Hi, I'd like us to build a benchtop orbital shaker for teaching labs and small biology groups. The tray runs round a level circle without turning, so the liquid in flasks and dishes swirls. They need to set the speed and read it, and either time a run of up to 45 minutes or leave it going. Plan on 1,000 a year. It sits in the middle of the market: cost matters, but it has to last.

The circle should be 15 to 25 mm across, at any speed from 50 to 350 rpm. Up to 150 rpm vessels just stand on the tray. Above that they go in our existing clamp platform, 279 x 330 mm, which must drop into the tray and be held without tools. Everyday load is 5 kg at any speed. Now and then someone will put 20 kg on it, at up to 250 rpm. Those loads include the platform; take their centre as 60 mm above the surface they stand on. The machine mustn't tip or walk on a dry bench. Everything, moving parts included but not the cord, has to stay within 370 mm wide, 410 mm deep and 200 mm high to the top of the tray, and weigh no more than 25 kg. It runs from a grounded 120 V outlet. Media gets spilled, and people wipe up with detergent or 70% ethanol, so a spill mustn't get into the works. The belt, if there is one, and the motor must come out from above, without turning the machine over.

We're a small lab-instrument shop. Our forming tools have no moving inserts, and our board test bench is cleared for low voltage only, so please design around both.

---

**What the circle costs**

I take a 19 mm circle, so a throw of 9.5 mm. At 350 rpm that gives 0.0095 x 36.7² = 12.8 m/s², or 1.3 g. At 250 rpm it is 6.5 m/s². The everyday 5 kg then pulls sideways with 64 N and the rare 20 kg with 130 N, both about 223 mm above the bench. These forces settle the drive, the balance and the feet.

**Keeping the tray from turning**

One crank under the middle would need a separate linkage to stop the tray from spinning. Two equal cranks stop it, but twice a turn their pins fall in line with their axes and the idle one can go either way. Three cranks in a triangle carry each other through. One is driven and two idle.

Driving a crank directly from the motor would save the belt. But the motor is 81 mm long, and the cranks need bearings of their own above it. That lifts the train by about 56 mm and puts the rims at 231 mm, over the limit. So the motor stands beside the cranks, its lower end hanging through the floor, and a belt joins them. The rims end at 175 mm.

The pulleys have pitch diameters of 128 and 38 mm, a ratio of 3.37. At 350 rpm the motor turns at 1,180 rpm, inside its rated 1,600. A 500 mm round belt, stretched by about a tenth, has no tensioner.

Each eccentric is C45 steel, turned in offset jaws and ground, with a 38 mm collar and 12 mm journals. If one crank took the whole 143 N of tray and 20 kg load, 72 mm above the middle of its upper frame bearing, bending there would be about 32 x 10,300 / (π x 12³) = 61 MPa. Even trebled at the sharp shoulder, 183 MPa stays under this steel's fatigue limit of about 250 MPa. Two sealed 6201 bearings carry each crank in the frame, and a third sits on each pin.

The tray also wants to lift. With 20 kg at 250 rpm the load tips it with 130 N x 86 mm = 11 N m. Its weight rights it with only 216 N x 22 mm = 5 N m about the nearest side of the triangle. So a screw and washer on each pin and a circlip in each bore hold the moving plate down.

Three cranks bind unless they agree. The frame is cast iron and the moving plate cast A356 aluminium, sand-cast with 2 degrees of draft on their outer walls. Each has its three bearing seats bored in one set-up, to the same pattern.

**Balance for which load?**

Fixed counterweights suit one load only. Balancing 20 kg would need 22 x 9.5 = 209 kg mm, and the empty tray at 350 rpm would then shake the machine with about 255 N, near its own weight. I balance the tray with about 4 kg on it. Three weights cut from 25 mm steel plate give 59 kg mm. Empty at 350 rpm, 54 N is left over, which needs a friction of 0.26 under 211 N of machine. With 20 kg at 250 rpm it is 103 N under 407 N, or 0.25.

A 10 mm steel base plate adds 4.6 kg low down, on four suction feet 232 mm apart across and 240 mm front to back. The 20 kg load tips with 130 N x 223 mm = 29 N m. About the front feet's centres, load and machine right it with at least 39 N m, without any suction.

**Tray, platform and spills**

The tray is 2.5 mm 5052 sheet, laser-cut and bent, 287 x 331 mm inside. The platform drops in with 1 mm to spare in length. Four nickel-plated brass thumbscrews in clinch nuts reach 13.5 mm inside the side rims, past the platform's edge. Below it lies a compression-moulded ribbed EPDM mat, on which vessels stand free.

The tray's corners are open, so spills run off over the housing. Under the tray is a hatch, closed by a punched steel panel on a foam gasket. Four posts rise through it to the tray. They are 18.4 mm thick there and move on a 19 mm circle, so 44 mm holes leave 3.3 mm all round. Each hole has a 2 mm collar against puddles, and O-rings seal the tray's screws. The tray clears the collars by 2 mm.

With tray and panel off, the motor lifts out through a bay in the moving plate. For a belt, the three upper end screws come out and the plate lifts off by hand, which is why its pins are a sliding fit.

**A housing that leaves its tool**

The housing is 3 mm ABS, vacuum-formed with 1 degree of draft. Its front is recessed, so that the knobs end about 1 mm behind the lower lip. The overhang above the recess would lock on a tool without moving inserts. I form that brow separately and solvent-weld it on, with its lower seam behind the control panel's top edge. Inside stands a chassis of 2 mm steel, laser-cut and bent, to which eight blind rivets hold the housing.

**Low voltage on the board**

The usual way is to control a mains-voltage motor, but our bench can't test that board. A bought sealed supply gives 24 V, and our board regulates a 24 V motor. Mains reaches only the fuse, the timer and the supply. Chassis, control panel, access panel, moving plate and motor are earthed through ring terminals. Meter, potentiometer, 60-minute timer with a hold position, breaker and cord are bought too.

The control panel is laser-cut aluminium with engraved dials, and the knobs are injection-moulded ABS. The large pulley is cast iron and the small one is turned from bar. A punched steel guard covers the motor's end under the floor.

**Order of assembly**

Studs, mains fittings and board go into the chassis. The frame is built up apart: bearings, eccentrics, counterweights, motor, pulleys, belt, then the moving plate with all cranks pointing one way. It drops into the chassis, and four screws from below clamp base plate, chassis and frame together. Feet, supply and guard follow, then housing, wired control panel, access panel, tray, mat and thumbscrews.

**Check against the brief**

- Circle: met, 19 mm, within 15 to 25.
- Speed: the gearing covers 350 rpm with margin. Steady running at 50 rpm, and the motor's torque with 20 kg at 250 rpm, are to be tested. The model's board is still bare: its circuit, and how truly the meter reads, have to be worked out.
- Vessels standing free at 150 rpm: this needs a friction of 0.24 on the mat, to be tested with wet glass.
- Platform: it drops in, with 2 mm a side between the clinch nuts and only 1 mm to spare in length, which the tray's bends must keep. The screws pass 5.5 mm above the tray's floor, only 1.7 mm above the mat, so whether they hold its edge is to be tested. Its true length and edge thickness have to be measured on our existing platform first, and may move the rims or screws.
- Tipping: met at both loads, centred on the tray. Missed for 20 kg turned up past about 290 rpm, and sooner for taller loads, which need the cut-out below.
- Walking: to be tested on a smooth bench, against the 0.26 worked out above.
- Size: met. With the tray's sweep, thumbscrews and rear fittings it takes 331 x 367 mm, 175 mm high, inside 370 x 410 x 200.
- Mass: met, 21.5 kg of 25.
- Timer and grounded 120 V supply: met, with 60 minutes for the 45 asked, or hold.
- Spills and wiping: to be tested. The housing is open underneath and has no IP rating. Any leak past the posts' collars means adding skirts to the posts.
- Motor and belt out from above: met.
- Forming tools and board bench: met.
- Lasting: not shown. The lives of bearings, belt and motor brushes have to be worked out for the everyday load.
- Cost: not costed; it has to be priced at 1,000 a year before release.

One weak spot can't stay. The dial goes on to 400 rpm, and 20 kg at that speed would depend on the feet's suction, with no cut-out for imbalance. Taller loads tip sooner. By weight alone the 20 kg stands only to about 250 x √(39 / 29) = 290 rpm, so before release the shaker must get a cut-out that stops the motor before any foot needs its suction to stay down, with tall loads too, yet lets 20 kg run at 250 rpm. The model doesn't have this cut-out yet. What senses the load on the feet, and where it trips, has to be worked out. With 20 kg at 250 rpm pulling towards a front corner, the 29 N m act as 20.5 N m each way and take 20.5 / (2 x 0.24) + 20.5 / (2 x 0.232) = 87 N off the rear foot opposite, which carries only about 85 N. The machine still stands on the other three, but the feet may have to move further apart before a cut-out can tell this load from one that tips.

The belt can't be re-tensioned, only replaced. Whether it still drives 20 kg once it has slackened must be worked out; if not, the motor needs slotted mounts.

design.py (build123d, millimetres) builds the pieces and their assembly, and ends with product, the parts list, where each made piece names the folder of its shop programs. Its other words: bodies: what moves as one, the first standing still; joins: how the copies of a body hold; joints: a tree, each at 0 in the pose drawn; holds_by: the pair that keeps a setting, or hand, or load; flexible: thin and springy; stops: copies that meet at the end of a range; loops: pins that close a linkage; couples: gears, screws, belts and cables; cables: drawn only; order: each copy with the way it comes from, and how far; show: about six seconds of the product at work; set: formed after fitting; comes_out: pulls right out; in_place: wound, tied or threaded where it sits; carries: the load of its use; yearly: how many are made in a year; spec: the ratings, loads, sizes and flows of such a product; tolerances: datums, sizes and fits that matter, by piece. Part 1 of 2:

FILE: design.py
"""Benchtop orbital shaker: a belt-driven triple eccentric carries a rimmed tray round a 19 mm circle."""
import math

from build123d import *


UP = (Align.CENTER, Align.CENTER, Align.MIN)
DOWN = (Align.CENTER, Align.CENTER, Align.MAX)
FLIP, OUTWARD = Rot(180, 0, 0), Rot(0, 90, 0)


def polar(r, angle, x=0, y=0):
    return x + r * math.cos(math.radians(angle)), y + r * math.sin(math.radians(angle))


def four(x, y):
    return [(-x, -y), (x, -y), (x, y), (-x, y)]


# Housing
HOUSING_W, HOUSING_BACK, HOUSING_BOTTOM, HOUSING_TOP, WALL = 279, 178, 12, 151, 3  # width and back at the height of the panel's middle
EDGE_R, FRONT_R, CREASE_R = 11, 5.5, 2
HOUSING_DRAFT = 1  # the shell is vacuum-formed, and its inside lies on the tool; its walls lean
PANEL_Y, PANEL_Z, PANEL_TILT = -148, 86, 10.5  # middle of the panel's face, and its lean
RECESS, BROW_SLOPE = 91, 42  # height of the recessed front; underside of the brow
SEAM_UP, SEAM_DEEP, SEAM_GAP = 42, 7, 0.1  # the brow would lock the forming tool, so it is formed apart and solvent-welded on, behind the panel's top edge
LIP_Y, LIP_Z, LIP_R = -175, 21, 9
RIVET_Y, RIVET_PITCH, RIVET_Z, RIVET_HOLE, RIVET_ROOM = 146, 76, 40, 4.9, 6  # holes in the steel, and with room in the ABS
RIVETS = [RIVET_Y - k * RIVET_PITCH for k in range(4)]
WINDOW_W, WINDOW_H, CUT_R = 229, 74, 6  # opening behind the panel
NOTCHES, NOTCH_TOP = {-106: 28, 97: 52}, 50  # places and widths at the back, for the breaker and for cord and fuse
RIVET_NUT_HOLE, RIVET_NUT_SEAT, RIVET_NUT_SINK = 6, 9.2, 1

# Hatch under the tray, sealed against spills
HATCH_W, HATCH_L, HATCH_Y, HATCH_LAP = 220, 246, 11, 16
ACCESS_W, ACCESS_L, ACCESS_T, ACCESS_CORNER = HATCH_W + 2 * HATCH_LAP, HATCH_L + 2 * HATCH_LAP, 1, 4
ACCESS_SCREWS = [(i * (HATCH_W + HATCH_LAP) / 2, j * (HATCH_L + HATCH_LAP) / 2) for i in (-1, 0, 1) for j in (-1, 0, 1) if i or j]
ACCESS_STUD, ACCESS_HOLE_D, KERB_H = (98, 109), 44, 2
GASKET_T, GASKET_HOLE, HATCH_NUT_HOLE, HATCH_NUT_HEAD = 1.5, 9, 5, 1  # the panel seats on the heads of the nuts, and squeezes the foam by a third

# Control panel; places are across and up its face
PANEL_W, PANEL_H, PANEL_T, PANEL_R = 266, 87, 2, 3
PANEL_SCREWS = [(-126.5, 0), (126.5, 0)]
METER_AT, SPEED_AT, TIMER_AT = (-87, 1.5), (-1, 0), (80.5, 0)
SPEED_TURN, TIMER_TURN, TIMER_HOLD = 280, 300, 30
SPEED_TICKS = [90 + SPEED_TURN / 2 - k * SPEED_TURN / 10 for k in range(11)]
TIMER_TICKS = [90 + TIMER_HOLD] + [90 - k * TIMER_TURN / 12 for k in range(13)]
TICK_IN, TICK_OUT, TICK_W, TICK_DEEP = 20, 27, 0.8, 0.3
METER_W, METER_H, METER_T, METER_BAND, METER_BARREL, METER_DEEP = 66, 60, 13, 20, 44, 20
METER_STUDS, PANEL_STUD = [(-22, 22), (22, -22)], (-22, -22)  # from the meter's middle
DIAL_Z, NEEDLE_Y, NEEDLE_L, NEEDLE_SWING = 7, -14, 36, 102
METER_SCREWS = [(-19.5, -6.5, DIAL_Z), (19.5, -6.5, DIAL_Z), (0, -22, METER_T)]  # two hold the dial, one sets the zero
POT_TAB, TIMER_SCREW, SPINDLE_D, SPINDLE_FLAT, SPINDLE_L = 11.5, 11, 6, 5.5, 20
PANEL = Plane((0, PANEL_Y, PANEL_Z), x_dir=(1, 0, 0), z_dir=(0, *polar(1, 180 - PANEL_TILT)))
WINDOW = PANEL.offset(-PANEL_T)  # the housing's face behind the panel

# Knob
SKIRT_D, SKIRT_RIM, SKIRT_H, GRIP_D, GRIP_TOP_D, KNOB_H, KNOB_WALL, KNOB_GAP = 37, 1.5, 5, 26, 24.5, 22.5, 2, 1
FLUTES, FLUTE_DEEP, CAP_D, CAP_T, CAP_SINK, CAP_CHAMFER = 40, 0.4, 22.5, 1.5, 0.5, 0.8
KNOB_HUB_D, BUSH_D, BUSH_Z, BUSH_L, BUSH_PRESS, BUSH_CHAMFER, KNOB_SCREW_Z, KEY_WAY_D = 16.5, 12, 6.5, 13, 0.1, 0.4, 12.5, 4.5

# Tray
TRAY_W, TRAY_L, TRAY_H, TRAY_T, TRAY_Z, BEVEL, RIM_BREAK = 292, 336, 18, 2.5, 157, 11, 0.4
RIM_HOLE_D, RIM_HOLE_Z, THUMB_Y, THUMB_NUT_HOLE = 4.5, 12, 140, 6.4
THUMB_Z = 10.5  # an M5 clinch nut needs 7.1 to the rim's edge
MAT_T, MAT_PLAY, MAT_CHAMFER, RIB_H, RIBS = 1.8, 0.5, 1.5, 2.2, 46  # the rims hold the mat; its chamfer clears their bends
MAT_W, MAT_L = (size - 2 * TRAY_T - MAT_PLAY for size in (TRAY_W, TRAY_L))
THUMB_D, THUMB_PITCH, THUMB_L, THUMB_HEAD_D, THUMB_HEAD_T, THUMB_WAIST = 5, 0.8, 16, 12, 4.5, 3.5
THUMB_COLLAR_D, THUMB_COLLAR_T, THUMB_NECK_D, THUMB_RELIEF_D, THUMB_RELIEF_L = 10.5, 2, 6, 3.8, 1.6

# Chassis, base plate, guard and feet
FLOOR_Z, CHASSIS_T, CHASSIS_H, CHASSIS_FRONT_H = 22, 2, 30, 14
CHASSIS_W, CHASSIS_FRONT, CHASSIS_BACK = 273, -151, 170  # 0.6 a side inside the housing, whose draft leads it in
FLOOR_TOP = FLOOR_Z + CHASSIS_T
BASE_W, BASE_FRONT, BASE_BACK, BASE_T, BASE_R, BASE_PLAY = 262, -119, 168, 10, 8, 3
BASE_Z, FOOT_D = FLOOR_Z - BASE_T, 46
FEET = [(x, y) for x in (-116, 116) for y in (-103, 137)]
GUARD_X, GUARD_Y, GUARD_W, GUARD_L, GUARD_H, GUARD_LIP = -82, 4, 104, 122, 18, 14
GUARD_T, GUARD_R = 1.2, 0.6  # stiff enough to be tumbled; the tight bends stay clear of the vents
VENT_D, VENT_PITCH, VENT_RISE, VENT_Z, VENT_ROWS, VENT_COLUMNS = 1.6, 3.2, 2.8, 4, 5, 35
GUARD_SCREW, GUARD_WALL_H = (GUARD_L + GUARD_LIP) / 2, GUARD_H - 0.5
CORD_X, FUSE_X, BREAKER_X, MAINS_Z, EARTH_AT = 84, 110, -106, 39, [(80, 112), (-104, -116)]
REAR_HOLES = {CORD_X: (11.1, 10), FUSE_X: (12.7, 12), BREAKER_X: (9.7, 8.9)}  # diameter and width across flats
SADDLE_Y, SADDLE_Z = (-60, 40), 44.5
HATCH_SADDLE_Y, HATCH_SADDLE_Z = 135, 105  # on the housing's right wall, for the access panel's earth lead
SUPPLY_AT, SUPPLY_L, SUPPLY_W, SUPPLY_H, SUPPLY_LUG, SUPPLY_PITCH, SUPPLY_LEAD_Z = (-10, 146), 130, 40, 30, 3, 140, 18.5
SUPPLY_SCREWS = [(SUPPLY_AT[0] + side * SUPPLY_PITCH / 2, SUPPLY_AT[1]) for side in (-1, 1)]

# Drive; places are from its own middle, which lies behind the orbit's to weigh the rear feet down
ORBIT_Y, DRIVE_Y, THROW, PHASE = -6, 8, 9.5, 60
CRANKS = [(63, 0), (-22, 78), (-22, -78)]  # the first is driven
BELT_D, BELT_C, SMALL_PITCH_D, LARGE_PITCH_D = 4, 139, 38, 128
MOTOR_AT = (CRANKS[0][0] - BELT_C, 0)
MOTOR_D, MOTOR_L, MOTOR_Z, MOTOR_FLANGE, MOTOR_SHAFT, MOTOR_FLAT, MOTOR_BOLT_R = 63, 81, 98, 4, 8, 3.5, 49
MOTOR_HOLE_D, BRUSH_SLOT_L, BRUSH_SLOT_W = 70, 90, 18
MOTOR_POSTS = [polar(MOTOR_BOLT_R, a, *MOTOR_AT) for a in (0, 120, 240)]
BEARING_BORE, BEARING_D, BEARING_W = 12, 32, 10  # ball bearing 6201, sealed, C3 clearance
SEAT_D = BEARING_D - 0.02  # N7: the load runs round the outer rings
PIN_D = BEARING_BORE - 0.01  # g6: the moving plate lifts off by hand for a new belt
LEDGE_D, LEDGE_T, SEAT_RIM, BORE_GROOVE_D, BORE_GROOVE_W = 27, 4, 4, 33.7, 1.3  # DIN 472 32 x 1.2
END_GAP, END_WASHER_T = 0.5, 1.6  # the journals end short, so that screw and washer clamp the inner rings
LOWER_Z, UPPER_Z = 50, 132  # undersides of the bearings
SHOULDER_D, COLLAR_D, COLLAR_Z, COLLAR_TOP, COLLAR_FLAT, SLIP = 16, 38, 76, 125, 18.2, 0.06
SHAFT_GROOVE_D, SHAFT_GROOVE_W, SHAFT_CLIP_T = 36, 1.85, 1.75  # DIN 471 38 x 1.75, on which counterweight and pulley stand
WEIGHT_R, WEIGHT_T, WEIGHT_Z, HUB_D = 56, 25, 80, 58  # the three balance the tray with 4 kg on it
RIM_W, GROOVE_R, GROOVE_DEEP, PULLEY_H, PULLEY_SCREW_Z, SMALL_HUB_D = 9, 2.5, 3.5, 20, 5.5, 20
PULLEY_Z = WEIGHT_Z + WEIGHT_T
BELT_Z = PULLEY_Z + PULLEY_H - RIM_W / 2
DRAFT, CAST_R, MOTOR_POST_D, TRAY_POST_D = 2, 3, 15, 18
FRAME_OUTLINE = [(96, 40), (4, 112), (-76, 112), (-122, 76)]  # one half
FRAME_T, TOWER_D, POCKET_D = 12, 48, 36
TOWER_H = LOWER_Z + 2 * BEARING_W + SEAT_RIM - FLOOR_TOP
FRAME_SCREWS = [(x, side * y) for x, y in ((56, 50), (-68, 96)) for side in (-1, 1)]
GUARD_SCREWS = [(GUARD_X, GUARD_Y - DRIVE_Y + side * GUARD_SCREW) for side in (-1, 1)]
PLATE_OUTLINE = [(92, 24), (76, 108), (-76, 108), (-76, 52), (-44, 52), (-6, 20)]  # one half; the motor lifts out through its bay
PLATE_T, BOSS_D, PLATE_Z, BOSS_H, PLATE_EARTH = 8, 46, UPPER_Z - SEAT_RIM, SEAT_RIM + BEARING_W + LEDGE_T, (40, 96)
TRAY_POSTS = four(62, 80)  # from the tray's middle
PLATE_POSTS = [(x, y + ORBIT_Y - DRIVE_Y) for x, y in TRAY_POSTS]
ACCESS_HOLES = [(x, y + ORBIT_Y - HATCH_Y) for x, y in TRAY_POSTS]
TAP_DEEP, DRILL_DEEP = 12, 16
SEAL_BORE, SEAL_CORD, SEAL_SEAT, SEAL_DEEP = 7, 1.5, 10.2, 1.15  # O-rings round the tray's screws

# Speed control board, behind the control panel
BOARD_AT, BOARD_W, BOARD_L, BOARD_T, STANDOFF_H = (-36, -127), 100, 38, 1.6, 8
BOARD_HOLES = four(46, 13)
PLUGS = {"supply": ((-45, -2), 90, 3.96), "motor": ((-5, 0), 180, 2.5), "speed": ((33, -13), 0, 2.5), "meter": ((-4, -14.5), 0, 2),
         "breaker": ((-7.5, 8), 0, 2.54)}  # first pin, direction and pitch; no two are alike

TRAY_X, TRAY_Y = polar(THROW, PHASE, 0, ORBIT_Y)


def radial(z, angle=0):
    """A plane through the z axis at height z that looks outward at the angle."""
    return Plane((0, 0, z), x_dir=(0, 0, 1), z_dir=(*polar(1, angle), 0))


def turned(*points):
    """A solid of revolution about z from its (radius, z) outline."""
    with BuildPart() as solid:
        with BuildSketch(Plane.XZ):
            Polygon(*points, align=None)
        revolve(axis=Axis.Z)
    return solid.part


def channel(plane, width, height, t, length, r=None):
    """Sheet of thickness t bent to a U, with inside radii of r or t."""
    r = r or t
    with BuildPart() as sheet:
        with BuildSketch(plane):
            with Locations((0, height)):
                RectangleRounded(width, 2 * height, r + t)
                RectangleRounded(width - 2 * t, 2 * (height - t), r, mode=Mode.SUBTRACT)
                Rectangle(2 * width, 2 * height, align=UP[1:], mode=Mode.SUBTRACT)
        extrude(amount=length / 2, both=True)
    return sheet.part


def flare(z):
    """How far the housing's drafted walls stand out at the height z."""
    return (PANEL_Z - z) * math.tan(math.radians(HOUSING_DRAFT))


def housing_room(bottom, brow=BROW_SLOPE):
    """The room inside the housing, down to the height bottom."""
    low = -22
    top, foot = (tuple(WINDOW.from_local_coords((0, side * RECESS / 2)))[1:] for side in (1, -1))
    with BuildPart() as room:
        with BuildSketch(Plane.XY.offset(low)), Locations((0, HOUSING_BACK - WALL + flare(low))):
            Rectangle(HOUSING_W - 2 * WALL + 2 * flare(low), 400, align=DOWN[1:])
        extrude(amount=HOUSING_TOP - WALL - low, taper=HOUSING_DRAFT)
        fillet([e for e in room.edges() if e.center().Z > 0 and e.center().Y > LIP_Y], EDGE_R - WALL)
        with BuildSketch(Plane.YZ) as front:  # lip, recess and brow
            Polygon(polar(50, -90 - HOUSING_DRAFT, LIP_Y, LIP_Z), (LIP_Y, LIP_Z), foot, top, polar(60, 180 - brow, *top), (-250, 200), (-250, -30), align=None)
            offset(amount=WALL, kind=Kind.INTERSECTION)
            for corner, radius in (((LIP_Y, LIP_Z), LIP_R - WALL), (foot, CREASE_R + WALL), (top, CREASE_R + WALL)):
                fillet(front.vertices().sort_by_distance((*corner, 0))[0], radius)
        extrude(amount=HOUSING_W, both=True, mode=Mode.SUBTRACT)
        rim = [e for e in room.edges() if e.bounding_box().max.Y < top[0] + 2 * WALL and e.center().Z > -15]
        fillet([e for e in rim if abs(e.center().X) > 1 or e.center().Z > HOUSING_TOP - WALL - 1], FRONT_R - WALL)
        split(bisect_by=Plane.XY.offset(bottom))
    return room.part


def housing_skin():
    with BuildPart() as skin:
        add(housing_room(HOUSING_BOTTOM))
        offset(amount=WALL, openings=skin.faces().sort_by(Axis.Z)[0])
    return skin.part


def brow_block(up=SEAM_UP, deep=SEAM_DEEP, taper=0):
    """All that lies above and before the brow's seam, from the middle of the window."""
    with BuildPart() as block:
        with BuildSketch(Plane.XY.offset(-deep)), Locations((0, up)):
            Rectangle(2 * HOUSING_W, 50, align=UP[1:])
        extrude(amount=50, taper=taper)
    return block.part


def make_brow():
    with BuildPart() as brow:
        add(WINDOW.to_local_coords(housing_skin()))
        add(brow_block(SEAM_UP + SEAM_GAP, SEAM_DEEP - SEAM_GAP), mode=Mode.INTERSECT)
    return brow.part


def make_housing():
    with BuildPart() as housing:
        add(housing_skin())
        add(WINDOW * brow_block(), mode=Mode.SUBTRACT)
        hatch = Plane((0, HATCH_Y, HOUSING_TOP))
        for plane, size in ((hatch, (HATCH_W, HATCH_L)), (WINDOW, (WINDOW_W, WINDOW_H))):
            with BuildSketch(plane):
                RectangleRounded(*size, CUT_R)
            extrude(amount=-2 * WALL, mode=Mode.SUBTRACT)
        with Locations(hatch), Locations(*ACCESS_SCREWS):
            Hole(HATCH_NUT_HOLE / 2, 2 * WALL)
        with Locations(WINDOW), Locations(*PANEL_SCREWS):
            CounterBoreHole(RIVET_NUT_HOLE / 2, RIVET_NUT_SEAT / 2, RIVET_NUT_SINK, WALL + 0.5)
        with BuildSketch(Plane.XZ.offset(-HOUSING_BACK)):
            for x, width in NOTCHES.items():
                with Locations((x, 0)):
                    Rectangle(width, 2 * NOTCH_TOP)
        extrude(amount=2 * WALL, both=True, mode=Mode.SUBTRACT)
        with BuildSketch(Plane.YZ), Locations(*[(y, RIVET_Z) for y in RIVETS]):
            Circle(RIVET_ROOM / 2)
        extrude(amount=HOUSING_W, both=True, mode=Mode.SUBTRACT)
    return housing.part


def make_hatch_gasket():
    with BuildPart() as gasket:
        with BuildSketch():
            RectangleRounded(ACCESS_W, ACCESS_L, 2 * ACCESS_CORNER)
            RectangleRounded(HATCH_W, HATCH_L, CUT_R, mode=Mode.SUBTRACT)
            with Locations(*ACCESS_SCREWS):
                Circle(GASKET_HOLE / 2, mode=Mode.SUBTRACT)
        extrude(amount=GASKET_T)
    return gasket.part


def make_access_panel():
    with BuildPart() as panel:
        Box(ACCESS_W, ACCESS_L, ACCESS_T, align=UP)
        chamfer(panel.edges().filter_by(Axis.Z), ACCESS_CORNER)
        with Locations(*ACCESS_HOLES):  # collars keep spills out of the holes for the tray's posts
            Cylinder((ACCESS_HOLE_D + ACCESS_T) / 2, ACCESS_T + KERB_H, align=UP)
            Hole(ACCESS_HOLE_D / 2)
        with Locations(*ACCESS_SCREWS, ACCESS_STUD):
            Hole(4 / 2)
    return panel.part


def panel_holes():
    """(x, y, diameter) of each hole in the control panel."""
    mx, my = METER_AT
    return [*((*p, 5) for p in PANEL_SCREWS), (mx, my, METER_BARREL + 1), *((mx + x, my + y, 3.4) for x, y in METER_STUDS),
            (mx + PANEL_STUD[0], my + PANEL_STUD[1], 4), (*SPEED_AT, 8.3), (SPEED_AT[0] + POT_TAB, SPEED_AT[1], 3),
            (*TIMER_AT, 8.3), *((TIMER_AT[0] + side * TIMER_SCREW, TIMER_AT[1], 3.4) for side in (-1, 1))]


def make_control_panel():
    with BuildPart() as panel:
        with BuildSketch():
            RectangleRounded(PANEL_W, PANEL_H, PANEL_R)
            for x, y, d in panel_holes():
                with Locations((x, y)):
                    Circle(d / 2, mode=Mode.SUBTRACT)
        extrude(amount=-PANEL_T)
        with BuildSketch():
            for dial, ticks in ((SPEED_AT, SPEED_TICKS), (TIMER_AT, TIMER_TICKS)):
                with Locations(*[Location(polar((TICK_IN + TICK_OUT) / 2, a, *dial), a) for a in ticks]):
                    Rectangle(TICK_OUT - TICK_IN, TICK_W)
        extrude(amount=-TICK_DEEP, mode=Mode.SUBTRACT)
    return panel.part


def knob_moulding():
    """The knob before its holes are cut; the index line points to +y."""
    grip, top, skirt, ceiling = GRIP_D / 2, GRIP_TOP_D / 2, SKIRT_D / 2, BUSH_Z + BUSH_L
    slope = math.degrees(math.atan2(SKIRT_H - SKIRT_RIM, skirt - grip))
    with BuildPart() as knob:
        for z, r in ((SKIRT_H, grip), (KNOB_H, top)):
            with BuildSketch(Plane.XY.offset(z)):
                Polygon(*[polar(r - 0.1 - k % 2 * FLUTE_DEEP, k * 180 / FLUTES) for k in range(2 * FLUTES)], align=None)
        loft(ruled=True)
        add(turned((0, 0), (skirt, 0), (skirt - 0.05, SKIRT_RIM), (grip, SKIRT_H), (0, SKIRT_H)))
        add(turned((0, 0), (skirt - KNOB_WALL, 0), (grip - KNOB_WALL - 0.4, SKIRT_H - 1.5), (top - KNOB_WALL - 0.2, ceiling), (KNOB_HUB_D / 2 + 0.2, ceiling),
                   (KNOB_HUB_D / 2, BUSH_Z), (BUSH_D / 2 - 0.1, BUSH_Z), (BUSH_D / 2 - 0.3, ceiling), (0, ceiling)), mode=Mode.SUBTRACT)
        with Locations((0, 0, KNOB_H)):
            Cylinder(CAP_D / 2 + 0.05, CAP_SINK, align=DOWN, mode=Mode.SUBTRACT)
        with Locations(Location((0, (skirt + grip) / 2, (SKIRT_RIM + SKIRT_H) / 2), (-slope, 0, 0))):
            Box(TICK_W, skirt - grip, 2 * TICK_DEEP, mode=Mode.SUBTRACT)
    return knob.part


def make_knob():
    with BuildPart() as knob:
        add(knob_moulding())
        with Locations((0, 0, BUSH_Z)):
            Cylinder(BUSH_D / 2, BUSH_L, align=UP, mode=Mode.SUBTRACT)
        with BuildSketch(radial(KNOB_SCREW_Z, -90)):
            Circle(KEY_WAY_D / 2)  # way to the set screw
        extrude(amount=GRIP_D, mode=Mode.SUBTRACT)
    return knob.part


def make_knob_bush():
    with BuildPart() as bush:
        Cylinder((BUSH_D + BUSH_PRESS) / 2, BUSH_L, align=UP)
        chamfer(bush.edges().filter_by(GeomType.CIRCLE), BUSH_CHAMFER)
        Hole(SPINDLE_D / 2)
        with BuildSketch(radial(KNOB_SCREW_Z - BUSH_Z, -90)):
            Circle(3 / 2)
        extrude(amount=BUSH_D, mode=Mode.SUBTRACT)
    return bush.part


def make_knob_cap():
    with BuildPart() as cap:
        Cylinder(CAP_D / 2, CAP_T, align=UP)
        chamfer(cap.edges().sort_by(Axis.Z)[-1], CAP_CHAMFER)
    return cap.part


def make_tray():
    bend = 2 * TRAY_T
    with BuildPart() as tray:
        add(channel(Plane.XZ, TRAY_W, TRAY_H, TRAY_T, TRAY_L - 2 * bend))
        add(channel(Plane.YZ, TRAY_L, TRAY_H, TRAY_T, TRAY_W - 2 * bend))
        for plane, width in ((Plane.XZ, TRAY_W), (Plane.YZ, TRAY_L)):
            with BuildSketch(plane):
                end = width / 2 - bend
                Polygon((end - BEVEL, TRAY_H), (end, TRAY_H - BEVEL), (end, TRAY_H), align=None)
                mirror(about=Plane.YZ)
                with Locations((0, RIM_HOLE_Z)):
                    Circle(RIM_HOLE_D / 2)
            extrude(amount=TRAY_L, both=True, mode=Mode.SUBTRACT)
        chamfer([e for e in tray.edges().filter_by(GeomType.LINE) if e.center().Z > TRAY_H - BEVEL and e.length > BEVEL], RIM_BREAK)  # tops and bevels of the rims
        chamfer([e for e in tray.edges().filter_by(GeomType.CIRCLE) if e.is_closed], RIM_BREAK)  # mouths of their holes
        with BuildSketch(Plane.YZ), Locations((-THUMB_Y, THUMB_Z), (THUMB_Y, THUMB_Z)):
            Circle(THUMB_NUT_HOLE / 2)
        extrude(amount=TRAY_W, both=True, mode=Mode.SUBTRACT)
        with Locations(*[(x, y, TRAY_T) for x, y in TRAY_POSTS]):
            CounterSinkHole(5.5 / 2, 9 / 2, counter_sink_angle=90)
    return tray.part


def make_mat():
    with BuildPart() as mat:
        with BuildSketch(Plane.XZ) as section:
            Polygon((-MAT_W / 2, 0), (MAT_W / 2, 0), *[(MAT_W / 2 * (1 - k / RIBS), MAT_T + k % 2 * RIB_H) for k in range(2 * RIBS + 1)], align=None)
            fillet(section.vertices().group_by(Axis.Y)[-1], 1)
        extrude(amount=MAT_L / 2, both=True)
        chamfer(mat.faces().sort_by(Axis.Z)[0].edges(), MAT_CHAMFER)
    return mat.part


def make_thumbscrew():
    head = THUMB_COLLAR_T + THUMB_WAIST
    with BuildPart() as screw:
        add(turned((0, -THUMB_L), (THUMB_D / 2 - 0.6, -THUMB_L), (THUMB_D / 2, 0.6 - THUMB_L), (THUMB_D / 2, -THUMB_RELIEF_L), (THUMB_RELIEF_D / 2, -THUMB_RELIEF_L),
                   (THUMB_RELIEF_D / 2, 0), (THUMB_COLLAR_D / 2, 0), (THUMB_COLLAR_D / 2, head), (0, head)))
        with Locations((0, 0, head)):
            Cylinder(THUMB_HEAD_D / 2, THUMB_HEAD_T, align=UP)
        chamfer(screw.edges().sort_by(Axis.Z)[-1], 0.4)
        with BuildSketch(Plane.XZ), Locations((THUMB_HEAD_D / 2, (THUMB_COLLAR_T + head) / 2)):  # the waist
            SlotOverall(THUMB_HEAD_D - THUMB_NECK_D, THUMB_WAIST)
        revolve(axis=Axis.Z, mode=Mode.SUBTRACT)
        with Locations((0, 0, head)), PolarLocations(THUMB_HEAD_D / 2, 40):  # straight knurl
            Box(0.3, 0.3, THUMB_HEAD_T, rotation=(0, 0, 45), align=UP, mode=Mode.SUBTRACT)
    return screw.part


def chassis_holes():
    """(x, y, diameter) of each round hole in the chassis floor."""
    return [*((x, y + DRIVE_Y, 7) for x, y in FRAME_SCREWS), *((x, y + DRIVE_Y, 5) for x, y in GUARD_SCREWS), *((*p, 4) for p in EARTH_AT + SUPPLY_SCREWS),
            *((BOARD_AT[0] + x, BOARD_AT[1] + y, 4.2) for x, y in BOARD_HOLES)]


def motor_hole():
    """Passes the motor and its two brush caps."""
    with BuildSketch() as hole:
        Circle(MOTOR_HOLE_D / 2)
        SlotOverall(BRUSH_SLOT_L, BRUSH_SLOT_W, rotation=90)
    return hole.sketch


def rear_hole(x):
    """Its flats keep the fitting from turning and twisting its wires."""
    d, flats = REAR_HOLES[x]
    with BuildSketch() as hole:
        Circle(d / 2)
        Rectangle(2 * d, flats, mode=Mode.INTERSECT)
    return hole.sketch


def make_chassis():
    length, bend = CHASSIS_BACK - CHASSIS_FRONT, 2 * CHASSIS_T
    with BuildPart() as chassis:
        with Locations((0, CHASSIS_FRONT + length / 2)):
            add(channel(Plane.YZ, length, CHASSIS_H, CHASSIS_T, CHASSIS_W - 2 * bend))
        with Locations((0, CHASSIS_FRONT, CHASSIS_FRONT_H)):
            Box(CHASSIS_W, 2 * bend, CHASSIS_H, align=UP, mode=Mode.SUBTRACT)
        with Locations((0, CHASSIS_FRONT + length / 2)):
            add(channel(Plane.XZ, CHASSIS_W, CHASSIS_H, CHASSIS_T, length - 2 * bend))
        with BuildSketch():
            for x, y, d in chassis_holes():
                with Locations((x, y)):
                    Circle(d / 2)
            with Locations((MOTOR_AT[0], DRIVE_Y)):
                add(motor_hole())
        extrude(amount=CHASSIS_T, mode=Mode.SUBTRACT)
        with BuildSketch(Plane.YZ), Locations(*[(y, RIVET_Z - FLOOR_Z) for y in RIVETS]):
            Circle(RIVET_HOLE / 2)
        extrude(amount=CHASSIS_W, both=True, mode=Mode.SUBTRACT)
        with BuildSketch(Plane.XZ.offset(-CHASSIS_BACK)):
            for x in REAR_HOLES:
                with Locations((x, MAINS_Z - FLOOR_Z)):
                    add(rear_hole(x))
        extrude(amount=CHASSIS_T, mode=Mode.SUBTRACT)
    return chassis.part


def make_base_plate():
    """Its weight keeps the feet down under the load's swing; the guard hangs in its bay."""
    with BuildPart() as base:
        with BuildSketch() as outline:
            with Locations((0, BASE_FRONT)):
                Rectangle(BASE_W, BASE_BACK - BASE_FRONT, align=UP[1:])
            with Locations((GUARD_X, GUARD_Y)):
                Rectangle(GUARD_W + 2 * BASE_PLAY, GUARD_L + 2 * (GUARD_LIP + BASE_PLAY), mode=Mode.SUBTRACT)
            fillet(outline.vertices(), BASE_R)
        extrude(amount=BASE_T)
        for places, d in ((FEET, 6), (SUPPLY_SCREWS, 3), ([(x, y + DRIVE_Y) for x, y in FRAME_SCREWS], 7)):
            with Locations(*places):
                Hole(d / 2)
    return base.part


def vents():
    """(y, z) of the staggered holes in a side wall of the guard."""
    return [((k - VENT_COLUMNS / 2 + 0.25 + row % 2 / 2) * VENT_PITCH, VENT_Z + row * VENT_RISE) for row in range(VENT_ROWS) for k in range(VENT_COLUMNS)]


def make_guard():
    bend, wall = GUARD_R + GUARD_T, GUARD_L / 2 - GUARD_T / 2
    with BuildPart() as guard:
        with BuildSketch(Plane.YZ):  # floor, end walls and lips
            with BuildLine():
                lip, low, high = GUARD_L / 2 + GUARD_LIP, GUARD_T / 2, GUARD_H - GUARD_T / 2
                FilletPolyline((-lip, high), (-wall, high), (-wall, low), (wall, low), (wall, high), (lip, high), radius=GUARD_R + GUARD_T / 2)
                offset(amount=GUARD_T / 2, side=Side.BOTH, kind=Kind.INTERSECTION)
            make_face()
            Rectangle(2 * lip, 4 * GUARD_H, mode=Mode.INTERSECT)
        extrude(amount=GUARD_W / 2 - bend, both=True)
        add(channel(Plane.XZ, GUARD_W, GUARD_WALL_H, GUARD_T, GUARD_L - 2 * bend, GUARD_R))
        with BuildSketch(Plane.YZ), Locations(*vents()):
            Circle(VENT_D / 2)
        extrude(amount=GUARD_W, both=True, mode=Mode.SUBTRACT)
        with Locations((0, -GUARD_SCREW), (0, GUARD_SCREW)):
            Hole(5 / 2)
    return guard.part


def casting(half, thickness, boss_d, boss_h, posts, post_d, post_h, under=0):
    """A drafted plate with three bearing bosses and some posts; under is stock on its underside."""
    lean = math.tan(math.radians(DRAFT))
    with BuildPart() as cast:
        with BuildSketch(Plane.XY.offset(thickness)) as outline:
            Polygon(*half, *[(x, -y) for x, y in reversed(half)], align=None)
            fillet(outline.vertices(), 15)
        extrude(amount=-thickness - under, taper=-DRAFT)
        for places, d, h in ((CRANKS, boss_d, boss_h), (posts, post_d, post_h)):
            with Locations(*[(x, y, thickness) for x, y in places]):
                Cone(d / 2 + (h - thickness) * lean, d / 2, h - thickness, align=UP)
        deck = cast.faces().filter_by(Plane.XY).group_by(Axis.Z)[1][0]
        fillet([e for wire in deck.inner_wires() for e in wire.edges()], CAST_R)
    return cast.part


def seat(bearings):
    """Room for a stack of bearings on their ledge at z = 0, with the groove of their circlip."""
    top = bearings * BEARING_W
    return turned((0, -LEDGE_T), (LEDGE_D / 2, -LEDGE_T), (LEDGE_D / 2, 0), (SEAT_D / 2, 0), (SEAT_D / 2, top), (BORE_GROOVE_D / 2, top),
                  (BORE_GROOVE_D / 2, top + BORE_GROOVE_W), (SEAT_D / 2, top + BORE_GROOVE_W), (SEAT_D / 2, top + SEAT_RIM - 0.5),
                  (BEARING_D / 2 + 0.5, top + SEAT_RIM), (0, top + SEAT_RIM))


def frame_casting(stock=0):
    with BuildPart() as frame:
        add(casting(FRAME_OUTLINE, FRAME_T, TOWER_D, TOWER_H + stock, MOTOR_POSTS, MOTOR_POST_D, MOTOR_Z - FLOOR_TOP + stock, stock))
        with BuildSketch(), Locations(MOTOR_AT):
            add(motor_hole())
        opening = frame.pending_faces[0]
        extrude(amount=FRAME_T + 1, taper=-DRAFT / 2, mode=Mode.SUBTRACT)
        if stock:
            extrude(opening, amount=-stock, taper=DRAFT / 2, mode=Mode.SUBTRACT)
    return frame.part


def pocket():
    """The cored room under a tower, for the eccentric's end screw."""
    with BuildPart() as room:
        Cone(POCKET_D / 2, POCKET_D / 2 - 1, LOWER_Z - LEDGE_T - FLOOR_TOP, align=UP)
        fillet(room.edges().sort_by(Axis.Z)[-1], CAST_R)
    return room.part


def make_frame():
    with BuildPart() as frame:
        add(frame_casting())
        with Locations(*CRANKS):
            add(pocket(), mode=Mode.SUBTRACT)
        with Locations(*[(x, y, LOWER_Z - FLOOR_TOP) for x, y in CRANKS]):
            add(seat(2), mode=Mode.SUBTRACT)
        for places, d in ((FRAME_SCREWS, 6), (GUARD_SCREWS, 4)):
            with Locations(*places):
                Hole(d / 2)
        with Locations(*[(x, y, MOTOR_Z - FLOOR_TOP) for x, y in MOTOR_POSTS]):
            Hole(6 / 2, TAP_DEEP + 2)
            Hole(5 / 2, DRILL_DEEP + 2)
    return frame.part


def plate_casting(stock=0):
    return casting(PLATE_OUTLINE, PLATE_T, BOSS_D, BOSS_H + stock, PLATE_POSTS, TRAY_POST_D, TRAY_Z - PLATE_Z + stock, stock)


def make_moving_plate():
    with BuildPart() as plate:
        add(plate_casting())
        with Locations(*[Pos(x, y, BOSS_H - LEDGE_T) * FLIP for x, y in CRANKS]):  # the ledges lie on the bearings
            add(seat(1), mode=Mode.SUBTRACT)
        with Locations(*[(x, y, TRAY_Z - PLATE_Z) for x, y in PLATE_POSTS]):
            CounterBoreHole(4 / 2, SEAL_SEAT / 2, SEAL_DEEP, TAP_DEEP)
            Hole(3.3 / 2, DRILL_DEEP)
        with Locations(PLATE_EARTH):
            Hole(4 / 2)
    return plate.part


def journal(across, bearings, neck):
    """From the collar's face at z = 0: a shoulder, and the seat of the bearings with its tapped end."""
    r, top = across / 2, neck + bearings * BEARING_W - END_GAP
    with BuildPart() as end:
        add(turned((0, 0), (SHOULDER_D / 2, 0), (SHOULDER_D / 2, neck), (r, neck), (r, top - 0.8), (r - 0.8, top), (0, top)))
        with Locations((0, 0, top)):
            Hole(6 / 2, TAP_DEEP)
            Hole(5 / 2, DRILL_DEEP)
    return end.part


def make_eccentric():
    height = COLLAR_TOP - COLLAR_Z
    with BuildPart() as shaft:
        Cylinder((COLLAR_D - SLIP) / 2, height, align=UP)
        chamfer(shaft.edges().filter_by(GeomType.CIRCLE), 0.5)
        with Locations((COLLAR_FLAT, 0)):  # flat for the set screws, on the side of the throw
            Box(5, COLLAR_D, height, align=(Align.MIN, Align.CENTER, Align.MIN), mode=Mode.SUBTRACT)
        with Locations((0, 0, WEIGHT_Z - SHAFT_GROOVE_W - COLLAR_Z)):
            add(ring(SHAFT_GROOVE_D, COLLAR_D, SHAFT_GROOVE_W), mode=Mode.SUBTRACT)
        add(journal(BEARING_BORE, 2, COLLAR_Z - LOWER_Z - 2 * BEARING_W), rotation=(180, 0, 0))
        with Locations((THROW, 0, height)):
            add(journal(PIN_D, 1, UPPER_Z - COLLAR_TOP))
    return shaft.part


def make_counterweight():
    with BuildPart() as weight:
        with BuildSketch() as outline:
            Circle(WEIGHT_R)
            split(bisect_by=Plane.YZ, keep=Keep.BOTTOM)
            Circle(HUB_D / 2)
            fillet(outline.vertices().filter_by_position(Axis.X, -1, 1), 3)
            Circle(COLLAR_D / 2, mode=Mode.SUBTRACT)
        extrude(amount=WEIGHT_T)
        with BuildSketch(radial(WEIGHT_T / 2)):
            Circle(6 / 2)
        extrude(amount=HUB_D, mode=Mode.SUBTRACT)
    return weight.part


def pulley(pitch_d, hub_d, bore, screw):
    floor = (pitch_d - BELT_D) / 2
    with BuildPart() as wheel:
        Cylinder(hub_d / 2, PULLEY_H, align=UP)
        with Locations((0, 0, PULLEY_H)):
            Cylinder(floor + GROOVE_DEEP, RIM_W, align=DOWN)
        with BuildSketch(Plane.XZ), Locations((floor + 10, PULLEY_H - RIM_W / 2)):
            SlotOverall(20, 2 * GROOVE_R)
        revolve(axis=Axis.Z, mode=Mode.SUBTRACT)
        Hole(bore / 2)
        with BuildSketch(radial(PULLEY_SCREW_Z)):
            Circle(screw / 2)
        extrude(amount=hub_d, mode=Mode.SUBTRACT)
    return wheel.part


def make_large_pulley():
    return pulley(LARGE_PITCH_D, HUB_D, COLLAR_D, 6)


def make_motor_pulley():
    return pulley(SMALL_PITCH_D, SMALL_HUB_D, MOTOR_SHAFT, 4)


def make_speed_board():
    with BuildPart() as board:
        with BuildSketch():
            Rectangle(BOARD_W, BOARD_L)
            with Locations(*BOARD_HOLES):
                Circle(3.2 / 2, mode=Mode.SUBTRACT)
        extrude(amount=BOARD_T)
    return board.part


# Bought parts

def make_motor():
    with BuildPart() as motor:
        Cylinder(MOTOR_D / 2, MOTOR_L, align=DOWN)
        fillet(motor.edges().sort_by(Axis.Z)[0], 3)
        with Locations((0, 0, 12 - MOTOR_L)):  # brush caps
            Cylinder(6, MOTOR_D + 18, rotation=(90, 0, 0))
        with BuildSketch():
            Circle(MOTOR_D / 2)
            with PolarLocations(MOTOR_BOLT_R - 10, 3):
                SlotOverall(34, 14)
            with PolarLocations(MOTOR_BOLT_R, 3):
                Circle(6.6 / 2, mode=Mode.SUBTRACT)
        extrude(amount=MOTOR_FLANGE)
        Hole(MOTOR_SHAFT / 2 + 0.03, 30)
    return motor.part


def make_motor_shaft():
    with BuildPart() as shaft:
        with Locations((0, 0, -29.9)):
            Cylinder(MOTOR_SHAFT / 2 - 0.01, 57, align=UP)
        with Locations((MOTOR_FLAT, 0, MOTOR_FLANGE + 3)):
            Box(2, MOTOR_SHAFT, 30, align=(Align.MIN, Align.CENTER, Align.MIN), mode=Mode.SUBTRACT)
    return shaft.part


def make_belt():
    large, small = LARGE_PITCH_D / 2, SMALL_PITCH_D / 2
    wrap = 180 - math.degrees(math.acos((small - large) / -BELT_C))
    with BuildPart() as belt:
        with BuildLine() as middle:
            drawn = CenterArc((0, 0), large, -wrap, 2 * wrap)
            driven = CenterArc((-BELT_C, 0), small, wrap, 360 - 2 * wrap)
            Line(drawn @ 1, driven @ 0)
            Line(driven @ 1, drawn @ 0)
        with BuildSketch(Plane(drawn @ 0, z_dir=drawn % 0)):
            Circle(BELT_D / 2)
        sweep(path=middle.wire())
    return belt.part


def ring(bore, outside, height):
    return turned((bore / 2, 0), (outside / 2, 0), (outside / 2, height), (bore / 2, height))


def circlip(inside, outside, t, gap):
    with BuildPart() as clip:
        add(ring(inside, outside, t))
        Box(gap, outside, t, align=(Align.CENTER, Align.MAX, Align.MIN), mode=Mode.SUBTRACT)
    return clip.part


def screw(d, length, *head, key=0, cross=0):
    """A screw from the (radius, z) outline of its head, with a hexagon socket or a cross recess."""
    top = head[-1][1]
    with BuildPart() as part:
        add(turned((0, -length), (0.4 * d, -length), (d / 2, 0.1 * d - length), *head, (0, top)))
        with BuildSketch(Plane.XY.offset(top)):
            if key:
                RegularPolygon(key / 2, 6, major_radius=False)
            else:
                Rectangle(cross, cross / 5)
                Rectangle(cross / 5, cross)
        extrude(amount=-0.4 * d, mode=Mode.SUBTRACT)
    return part.part


def set_screw(d, length):
    return screw(d, length, (d / 2, 0), key=d / 2)


def nut(d, flats, height, collar=0):
    with BuildPart() as part:
        with BuildSketch():
            RegularPolygon(flats / 2, 6, major_radius=False)
            Circle(d / 2, mode=Mode.SUBTRACT)
        extrude(amount=height)
        if collar:
            add(ring(d, flats - 0.6, height + collar))
    return part.part


def clinch_nut(d, shank, body, height):
    return turned((d / 2, -0.9), (shank / 2, -0.9), (shank / 2, 0), (body / 2, 0), (body / 2, height), (d / 2, height))


def make_rivet():
    """As set, from the chassis's inner face at z = 0."""
    grip = (HOUSING_W - CHASSIS_W) / 2 + flare(RIVET_Z) + CHASSIS_T
    return turned((0, grip - 0.5), (1.5, grip - 0.5), (1.5, grip + 2), (3.3, grip + 1.6), (5.05, grip + 0.7), (5.05, grip), (2.4, grip), (2.4, 0), (3.5, -0.2), (3.5, -2), (2.4, -5), (0, -5))


def make_rivet_nut():
    grip = WALL - RIVET_NUT_SINK
    return turned((2.35, RIVET_NUT_SINK), (4.5, RIVET_NUT_SINK), (4.5, 0), (2.95, 0), (2.95, -grip), (4, -grip), (4, -grip - 1), (2.95, -grip - 1), (2.95, -7.7), (2, -7.7), (2, -3.2), (2.35, -3.2))


def make_hatch_nut():
    return turned((1.8, HATCH_NUT_HEAD), (4, HATCH_NUT_HEAD), (4, 0), (2.45, 0), (2.45, -WALL), (3.5, -WALL), (3.5, -WALL - 1), (2.45, -WALL - 1), (2.45, -12), (0, -12), (0, -11),
                  (1.5, -11), (1.5, -4), (1.8, -4))


def make_foot():
    """A low suction cup on a steel disc, as it stands; on these the loaded shaker sways at over 700 rpm."""
    lip = FOOT_D / 2
    return turned((0, 0.8), (10, 0.8), (lip - 3, 0), (lip, 0), (lip, 1.5), (lip - 5, 6), (15, 8), (15, BASE_Z), (3, BASE_Z), (3, BASE_Z + 8), (0, BASE_Z + 8))


def make_supply():
    with BuildPart() as supply:
        Box(SUPPLY_L, SUPPLY_W, SUPPLY_H, align=UP)
        fillet(supply.edges().filter_by(Axis.Z), 2)
        with BuildSketch():  # lugs
            RectangleRounded(SUPPLY_L + 18, 24, 3)
            with GridLocations(SUPPLY_PITCH + 6, 0, 2, 1):
                SlotCenterToCenter(7, 4, mode=Mode.SUBTRACT)
        extrude(amount=SUPPLY_LUG)
        with Locations((0, 0, SUPPLY_LEAD_Z)):  # collars of the leads
            Cylinder(4.2, SUPPLY_L + 4, rotation=(0, 90, 0))
    return supply.part


def make_receptacle():
    """A push-on receptacle in its sleeve, from the root of its tab at z = 0; its jaws spring open on the tab."""
    with BuildPart() as sleeve:
        Box(9, 4.5, 20, align=DOWN)
        Box(6.4, 0.7, 20, align=DOWN, mode=Mode.SUBTRACT)
        Hole(1.3)
    return sleeve.part


def make_ring_terminal():
    with BuildPart() as terminal:
        add(ring(4.3, 8, 0.8))
        with Locations((3, 0)):
            Box(4, 3, 0.8, align=(Align.MIN, Align.CENTER, Align.MIN))
        with Locations((10, 0, 1.7)):
            Cylinder(1.65, 7, rotation=(0, 90, 0))
    return terminal.part


def make_saddle():
    with BuildPart() as saddle:
        Box(13, 5, 12, align=UP)
        with Locations((0, 0, 1.5)):
            Box(10, 5, 9, align=UP, mode=Mode.SUBTRACT)
        Box(14, 16, 1.5, align=UP)
    return saddle.part


def make_meter_case():
    with BuildPart() as case:
        with BuildSketch():
            RectangleRounded(METER_W, METER_H, 4)
        extrude(amount=METER_T)
        fillet(case.faces().sort_by(Axis.Z)[-1].edges(), 2)
        with Locations((0, METER_BAND - METER_H / 2, 3)):
            Box(METER_W, METER_H, METER_T, align=(Align.CENTER, Align.MIN, Align.MIN), mode=Mode.SUBTRACT)
        with Locations((0, NEEDLE_Y, 3)):  # the movement's well
            Cylinder(9, DIAL_Z - 4, align=UP)
        with Locations((0, NEEDLE_Y, DIAL_Z)):
            Cylinder(10, 3, align=UP, mode=Mode.SUBTRACT)
            Cylinder(1.03, 4, align=DOWN, mode=Mode.SUBTRACT)
        Cylinder(METER_BARREL / 2, METER_DEEP, align=DOWN)
        with Locations(*METER_SCREWS):
            Cylinder(1, 6.6, align=DOWN, mode=Mode.SUBTRACT)
        with Locations(*METER_STUDS):
            Cylinder(3 / 2, 8, align=DOWN)
        with Locations((-10, 0, -METER_DEEP), (10, 0, -METER_DEEP)):  # terminals
            Cylinder(2, 6, align=DOWN)
    return case.part


def make_meter_window():
    with BuildPart() as window:
        for inset, mode in ((0, Mode.ADD), (1.5, Mode.SUBTRACT)):
            with BuildPart(mode=mode) as skin:
                with BuildSketch():
                    RectangleRounded(METER_W - 2 * inset, METER_H - 2 * inset, 4 - inset)
                extrude(amount=METER_T - inset)
                fillet(skin.faces().sort_by(Axis.Z)[-1].edges(), 2 - inset)
        split(bisect_by=Plane.XY.offset(3))
        split(bisect_by=Plane((0, METER_BAND - METER_H / 2, 0), z_dir=(0, 1, 0)))
    return window.part


def make_meter_dial():
    with BuildPart() as dial:
        with BuildSketch(Plane.XY.offset(3)):
            RectangleRounded(METER_W - 4, METER_H - 4, 2)
            split(bisect_by=Plane((0, METER_BAND - METER_H / 2, 0), z_dir=(0, 1, 0)))
            with Locations((0, NEEDLE_Y)):
                Circle(9.5, mode=Mode.SUBTRACT)
            with Locations(*[place[:2] for place in METER_SCREWS]):
                Circle(1.1, mode=Mode.SUBTRACT)
        extrude(amount=DIAL_Z - 3)
        with BuildSketch(Plane.XY.offset(DIAL_Z)):
            for k in range(41):  # a tick each 10 rpm
                angle, length = 90 + NEEDLE_SWING * (k / 40 - 0.5), 2.5 if k % 5 else 4.5
                with Locations(Location(polar(NEEDLE_L - 3 + length / 2, angle, 0, NEEDLE_Y), angle)):
                    Rectangle(length, 0.4)
        extrude(amount=-TICK_DEEP, mode=Mode.SUBTRACT)
    return dial.part


def make_meter_needle():
    with BuildPart() as needle:
        Cylinder(1, 6, align=UP)
        with Locations((0, 0, 5.5)):
            Box(NEEDLE_L, 0.6, 0.4, align=(Align.MIN, Align.CENTER, Align.MIN))
    return needle.part


def make_meter_screw():
    with BuildPart() as head:
        add(turned((0, -6), (1, -6), (1, 0), (2.5, 0), (2.5, 0.5), (1.5, 1.1), (0, 1.3)))
        with Locations((0, 0, 0.7)):
            Box(5, 0.6, 1, align=UP, mode=Mode.SUBTRACT)
    return head.part


def make_potentiometer():
    with BuildPart() as body:
        Cylinder(12, 10, align=DOWN)
        Cylinder(4, 8, align=UP)
        with Locations((POT_TAB, 0, 0.5)):
            Box(0.9, 2.4, 2)
        with Locations((0, -8.5, -2.6)):
            Box(21.5, 17, 1.4)
        with Locations((0, -11, -3.55)), GridLocations(7.5, 0, 3, 1):  # lugs
            Box(2.2, 22, 0.5)
        with Locations((0, 0, -1.5)):
            Cylinder(SPINDLE_D / 2 + 0.03, 10, align=UP, mode=Mode.SUBTRACT)
    return body.part

def make_timer():
    with BuildPart() as body:
        with BuildSketch():
            RectangleRounded(50, 50, 12)
        extrude(amount=-28)
        with Locations((0, 0, -28)), GridLocations(24, 0, 2, 1):  # tabs
            Box(6.3, 0.8, 8, align=DOWN)
        Hole(SPINDLE_D / 2 + 0.03, 1.5)
        with GridLocations(2 * TIMER_SCREW, 0, 2, 1):
            Hole(3 / 2, 6)
    return body.part


def make_spindle():
    with BuildPart() as spindle:
        with Locations((0, 0, -1.4)):
            Cylinder((SPINDLE_D - SLIP) / 2, SPINDLE_L + 1.4, align=UP)
        with Locations((0, SPINDLE_D / 2 - SPINDLE_FLAT, SPINDLE_L)):
            Box(SPINDLE_D, 2, 10, align=(Align.CENTER, Align.MAX, Align.MAX), mode=Mode.SUBTRACT)
    return spindle.part


def make_fuse_holder():
    with BuildPart() as holder:
        add(turned((0, 0), (6.25, 0), (6.25, -10), (5.5, -10), (5.5, -34), (0, -34)))
        Box(14, REAR_HOLES[FUSE_X][1] - 0.2, 70, mode=Mode.INTERSECT)
        add(turned((0, 10), (6, 10), (6.5, 2.5), (8, 2.5), (8, 0), (0, 0)))
        with Locations((0, 0, -34)), GridLocations(0, 7, 1, 2):  # tabs
            Box(6.3, 0.8, 8, align=DOWN)
    return holder.part


def make_breaker():
    with BuildPart() as breaker:
        Cylinder(9.5 / 2, 10, align=UP)
        Box(10, REAR_HOLES[BREAKER_X][1] - 0.2, 20, mode=Mode.INTERSECT)
        Box(28, 14, 28, align=DOWN)
        Cylinder(3, 15, align=UP)  # reset button
        with Locations((0, 0, -28)), GridLocations(16, 0, 2, 1):  # tabs
            Box(6.3, 0.8, 8, align=DOWN)
    return breaker.part


def make_strain_relief():
    with BuildPart() as bush:
        add(turned((3, -9), (4.7, -9), (6, -2.1), (5.45, -2.1), (5.45, 0), (3, 0)))
        Box(14, REAR_HOLES[CORD_X][1] - 0.2, 20, mode=Mode.INTERSECT)
        add(ring(6, 14, 6))
    return bush.part


def make_plug():
    with BuildPart() as plug:
        for z, size in ((0, (26, 26, 8)), (8, (26, 26, 8)), (26, (13, 12, 5)), (46, (9, 9, 4))):
            with BuildSketch(Plane.XY.offset(z)):
                RectangleRounded(*size)
        loft(ruled=True)
    return plug.part


def make_plug_pins():  # NEMA 5-15P
    with BuildPart() as pins:
        with Locations((0, 5.2)), GridLocations(12.7, 0, 2, 1):
            Box(1.5, 6.35, 17.5, align=DOWN)
        with Locations((0, -6.7)):
            Cylinder(4.75 / 2, 20.6, align=DOWN)
        Box(18, 18, 1, align=DOWN)
    return pins.part


# Places
DRIVE, TRAY, BOARD = Pos(0, DRIVE_Y), Pos(TRAY_X, TRAY_Y, TRAY_Z), Pos(*BOARD_AT, FLOOR_Z + STANDOFF_H)
PLATE, SUPPLY = DRIVE * Pos(*polar(THROW, PHASE), PLATE_Z), Pos(*SUPPLY_AT, FLOOR_TOP)
HATCH = Pos(0, HATCH_Y, HOUSING_TOP)
ACCESS = HATCH * Pos(0, 0, HATCH_NUT_HEAD)
AXES = [DRIVE * Pos(x, y) * Rot(0, 0, PHASE) for x, y in CRANKS]
PINS = [axis * Pos(THROW, 0, UPPER_Z) for axis in AXES]
BEARINGS = [axis * Pos(0, 0, LOWER_Z + k * BEARING_W) for k in (0, 1) for axis in AXES] + PINS
ENDS = [place * FLIP for place in BEARINGS[:3]] + [pin * Pos(0, 0, BEARING_W) for pin in PINS]
MOTOR = DRIVE * Pos(*MOTOR_AT)
FACE, BEHIND = PANEL.location, Pos(0, 0, -PANEL_T)
METER, SPEED, TIMER = (FACE * Pos(*at) for at in (METER_AT, SPEED_AT, TIMER_AT))
DIALS = [SPEED * Rot(0, 0, SPEED_TURN / 2), TIMER]
KNOBS = [dial * Pos(0, 0, KNOB_GAP) for dial in DIALS]
THUMBS = [TRAY * Pos(x, y, THUMB_Z) * Rot(0, math.copysign(90, x), 0) for x, y in four(TRAY_W / 2, THUMB_Y)]
CORD, FUSE, BREAKER = (Pos(x, CHASSIS_BACK, MAINS_Z) * Rot(-90, 0, 0) for x in (CORD_X, FUSE_X, BREAKER_X))
TABS = [FUSE * Pos(0, y, -34) for y in (-3.5, 3.5)] + [TIMER * BEHIND * Pos(x, 0, -28) for x in (12, -12)]
REAR_EARTH, FRONT_EARTH = (Pos(x, y, FLOOR_TOP) for x, y in EARTH_AT)
PANEL_EARTH, ACCESS_EARTH = METER * Pos(*PANEL_STUD, -PANEL_T) * FLIP, ACCESS * Pos(*ACCESS_STUD) * FLIP
RINGS = [stud * Pos(0, 0, z) * Rot(0, 0, a) for stud, z, a in (  # the cord's earth lies under a nut of its own
    (REAR_EARTH, 0, 90), (REAR_EARTH, 5.8, -20), (REAR_EARTH, 6.6, -110), (PANEL_EARTH, 0, 45), (FRONT_EARTH, 0, -110), (FRONT_EARTH, 0.8, 100),
    (ACCESS_EARTH, 0, 90), (PLATE * Pos(*PLATE_EARTH) * FLIP, 0, 0))]
SADDLES = [Pos(side * (CHASSIS_W / 2 - CHASSIS_T), y, SADDLE_Z) * Rot(0, -side * 90, 0) for side in (-1, 1) for y in SADDLE_Y]
HATCH_SADDLE = Pos(HOUSING_W / 2 - WALL + flare(HATCH_SADDLE_Z), HATCH_SADDLE_Y, HATCH_SADDLE_Z) * Rot(0, -90 - HOUSING_DRAFT, 90)
PLUG = Pos(110, 400, 13) * Rot(90, 0, 0)

BEARING, METER_UNIT = "BEARING 6201", "moving-coil panel meter 66 x 60, 1 mA, 1500 ohm, scale 0-400 rpm"
MOTOR_UNIT, POT_UNIT = "permanent-magnet DC motor 24 V 20 W, 1600 rpm, armature 3 ohm, 63 mm, flanged, with suppression chokes and capacitors", "rotary potentiometer 24 mm, 10k linear, 280 deg, D shaft 20, M8"
TIMER_UNIT, PLUG_UNIT = "spring-wound timer switch 60 min with hold, 125 V 15 A", "mains cord SVT 18/3, 125 V 10 A, with moulded NEMA 5-15P plug"
FUSE_UNIT, BREAKER_UNIT = "panel fuse holder 6.3 x 32 with 3 A time-delay fuse, 250 V", "thermal circuit breaker 1 A, 250 V, push to reset"
FRONT, BACK, ABOVE, BELOW = list(PANEL.z_dir), list(-PANEL.z_dir), [0, 0, 1], [0, 0, -1]


def at(place, *point):
    return [round(v, 3) for v in (place * Pos(*point or (0, 0, 0))).position]


def way(place, *direction):
    return [round(v, 4) for v in Vector(at(place, *direction)) - Vector(at(place))]


def copies(piece, *numbers):
    return [f"{piece}-{n}" for n in numbers]


def made(piece, material, finish):
    return {piece: {"folder": piece.lower().replace(" ", "_"), "material": material, "finish": finish}}


def bought(name, material, finish, grams, *threads):
    return {"bought": name, "material": material, "finish": finish, "grams": grams, **({"threads": list(threads)} if threads else {})}


def thread(male, d, pitch, start, end, x=0, y=0):
    return {"male": male, "d": d, "pitch": pitch, "from": [x, y, start], "to": [x, y, end]}


def put(names, side, travel=30):
    return {"put": names, "from": side, "travel": travel}


def bearing(*numbers):
    return copies("Bearing inner ring", *numbers) + copies("Bearing outer ring", *numbers)


def crank(n):
    return [f"Eccentric-{n}", f"Counterweight-{n}", f"Hub set screw, thread lock-{n}", f"Shaft circlip-{n}", *copies("Bearing inner ring", n, n + 3, n + 6),
            *copies("End washer", n, n + 3), *copies("Cap screw, thread lock", n, n + 3)]


def knob_parts(n):
    return [f"{piece}-{n}" for piece in ("Knob", "Knob bush", "Knob cap", "Knob set screw")]


def plug_in(name, pole):
    first, angle, pitch = PLUGS[name]
    return [at(BOARD, *polar(pole * pitch, angle, *first), BOARD_T + z) for z in (20, 1)]


def push_on(n):
    return [at(TABS[n], 0, 0, z) for z in (-24, -8)]


def lug(n):
    return at(RINGS[n], 13.5, 0, 1.7)


def held(side, inward, up):
    """A wire's way from back to front through the saddles of one side wall."""
    return [(side * (CHASSIS_W / 2 - CHASSIS_T - 7 - inward), y + along, SADDLE_Z + up) for y in SADDLE_Y[::-1] for along in (12, -12)]


def wire(colour, *points, d=2, start="frame"):
    ahead = [Vector(b) - Vector(a) for a, b in zip((points[0], *points), (*points[1:], points[-1]))]
    return {"d": d, "finish": colour, "through": [["frame" if k else start, list(p), [round(v, 2) for v in ahead[k].normalized()]] for k, p in enumerate(points)]}


def fits(datum, d, size, *places):
    return {"general": "ISO 2768-mK", "datums": [datum], "features": [{"at": place, "d": d, "size": size, "position": 0.03} for place in places]}


def act(name, joint, grip, place, hold, by, *curve):
    return {"act": name, "joint": joint, "from": curve[0][0], "to": curve[-1][0], "grip": grip, "at": place, "hold": hold, "by": by, "curve": [list(p) for p in curve],
            "source": "usual for such a part, not measured"}


SPEED_GRIP, TIMER_GRIP = (at(knob, 0, 0, KNOB_H - 6) for knob in KNOBS)
THUMB_GRIP = at(THUMBS[0], 0, 0, THUMB_COLLAR_T + THUMB_WAIST + THUMB_HEAD_T / 2)
THUMB_RUBS = [["Thumbscrew-1", "Rim nut-1"], ["Thumbscrew-1", "Tray-1"]]
CORD_END = at(CORD, 0, 0, -14)
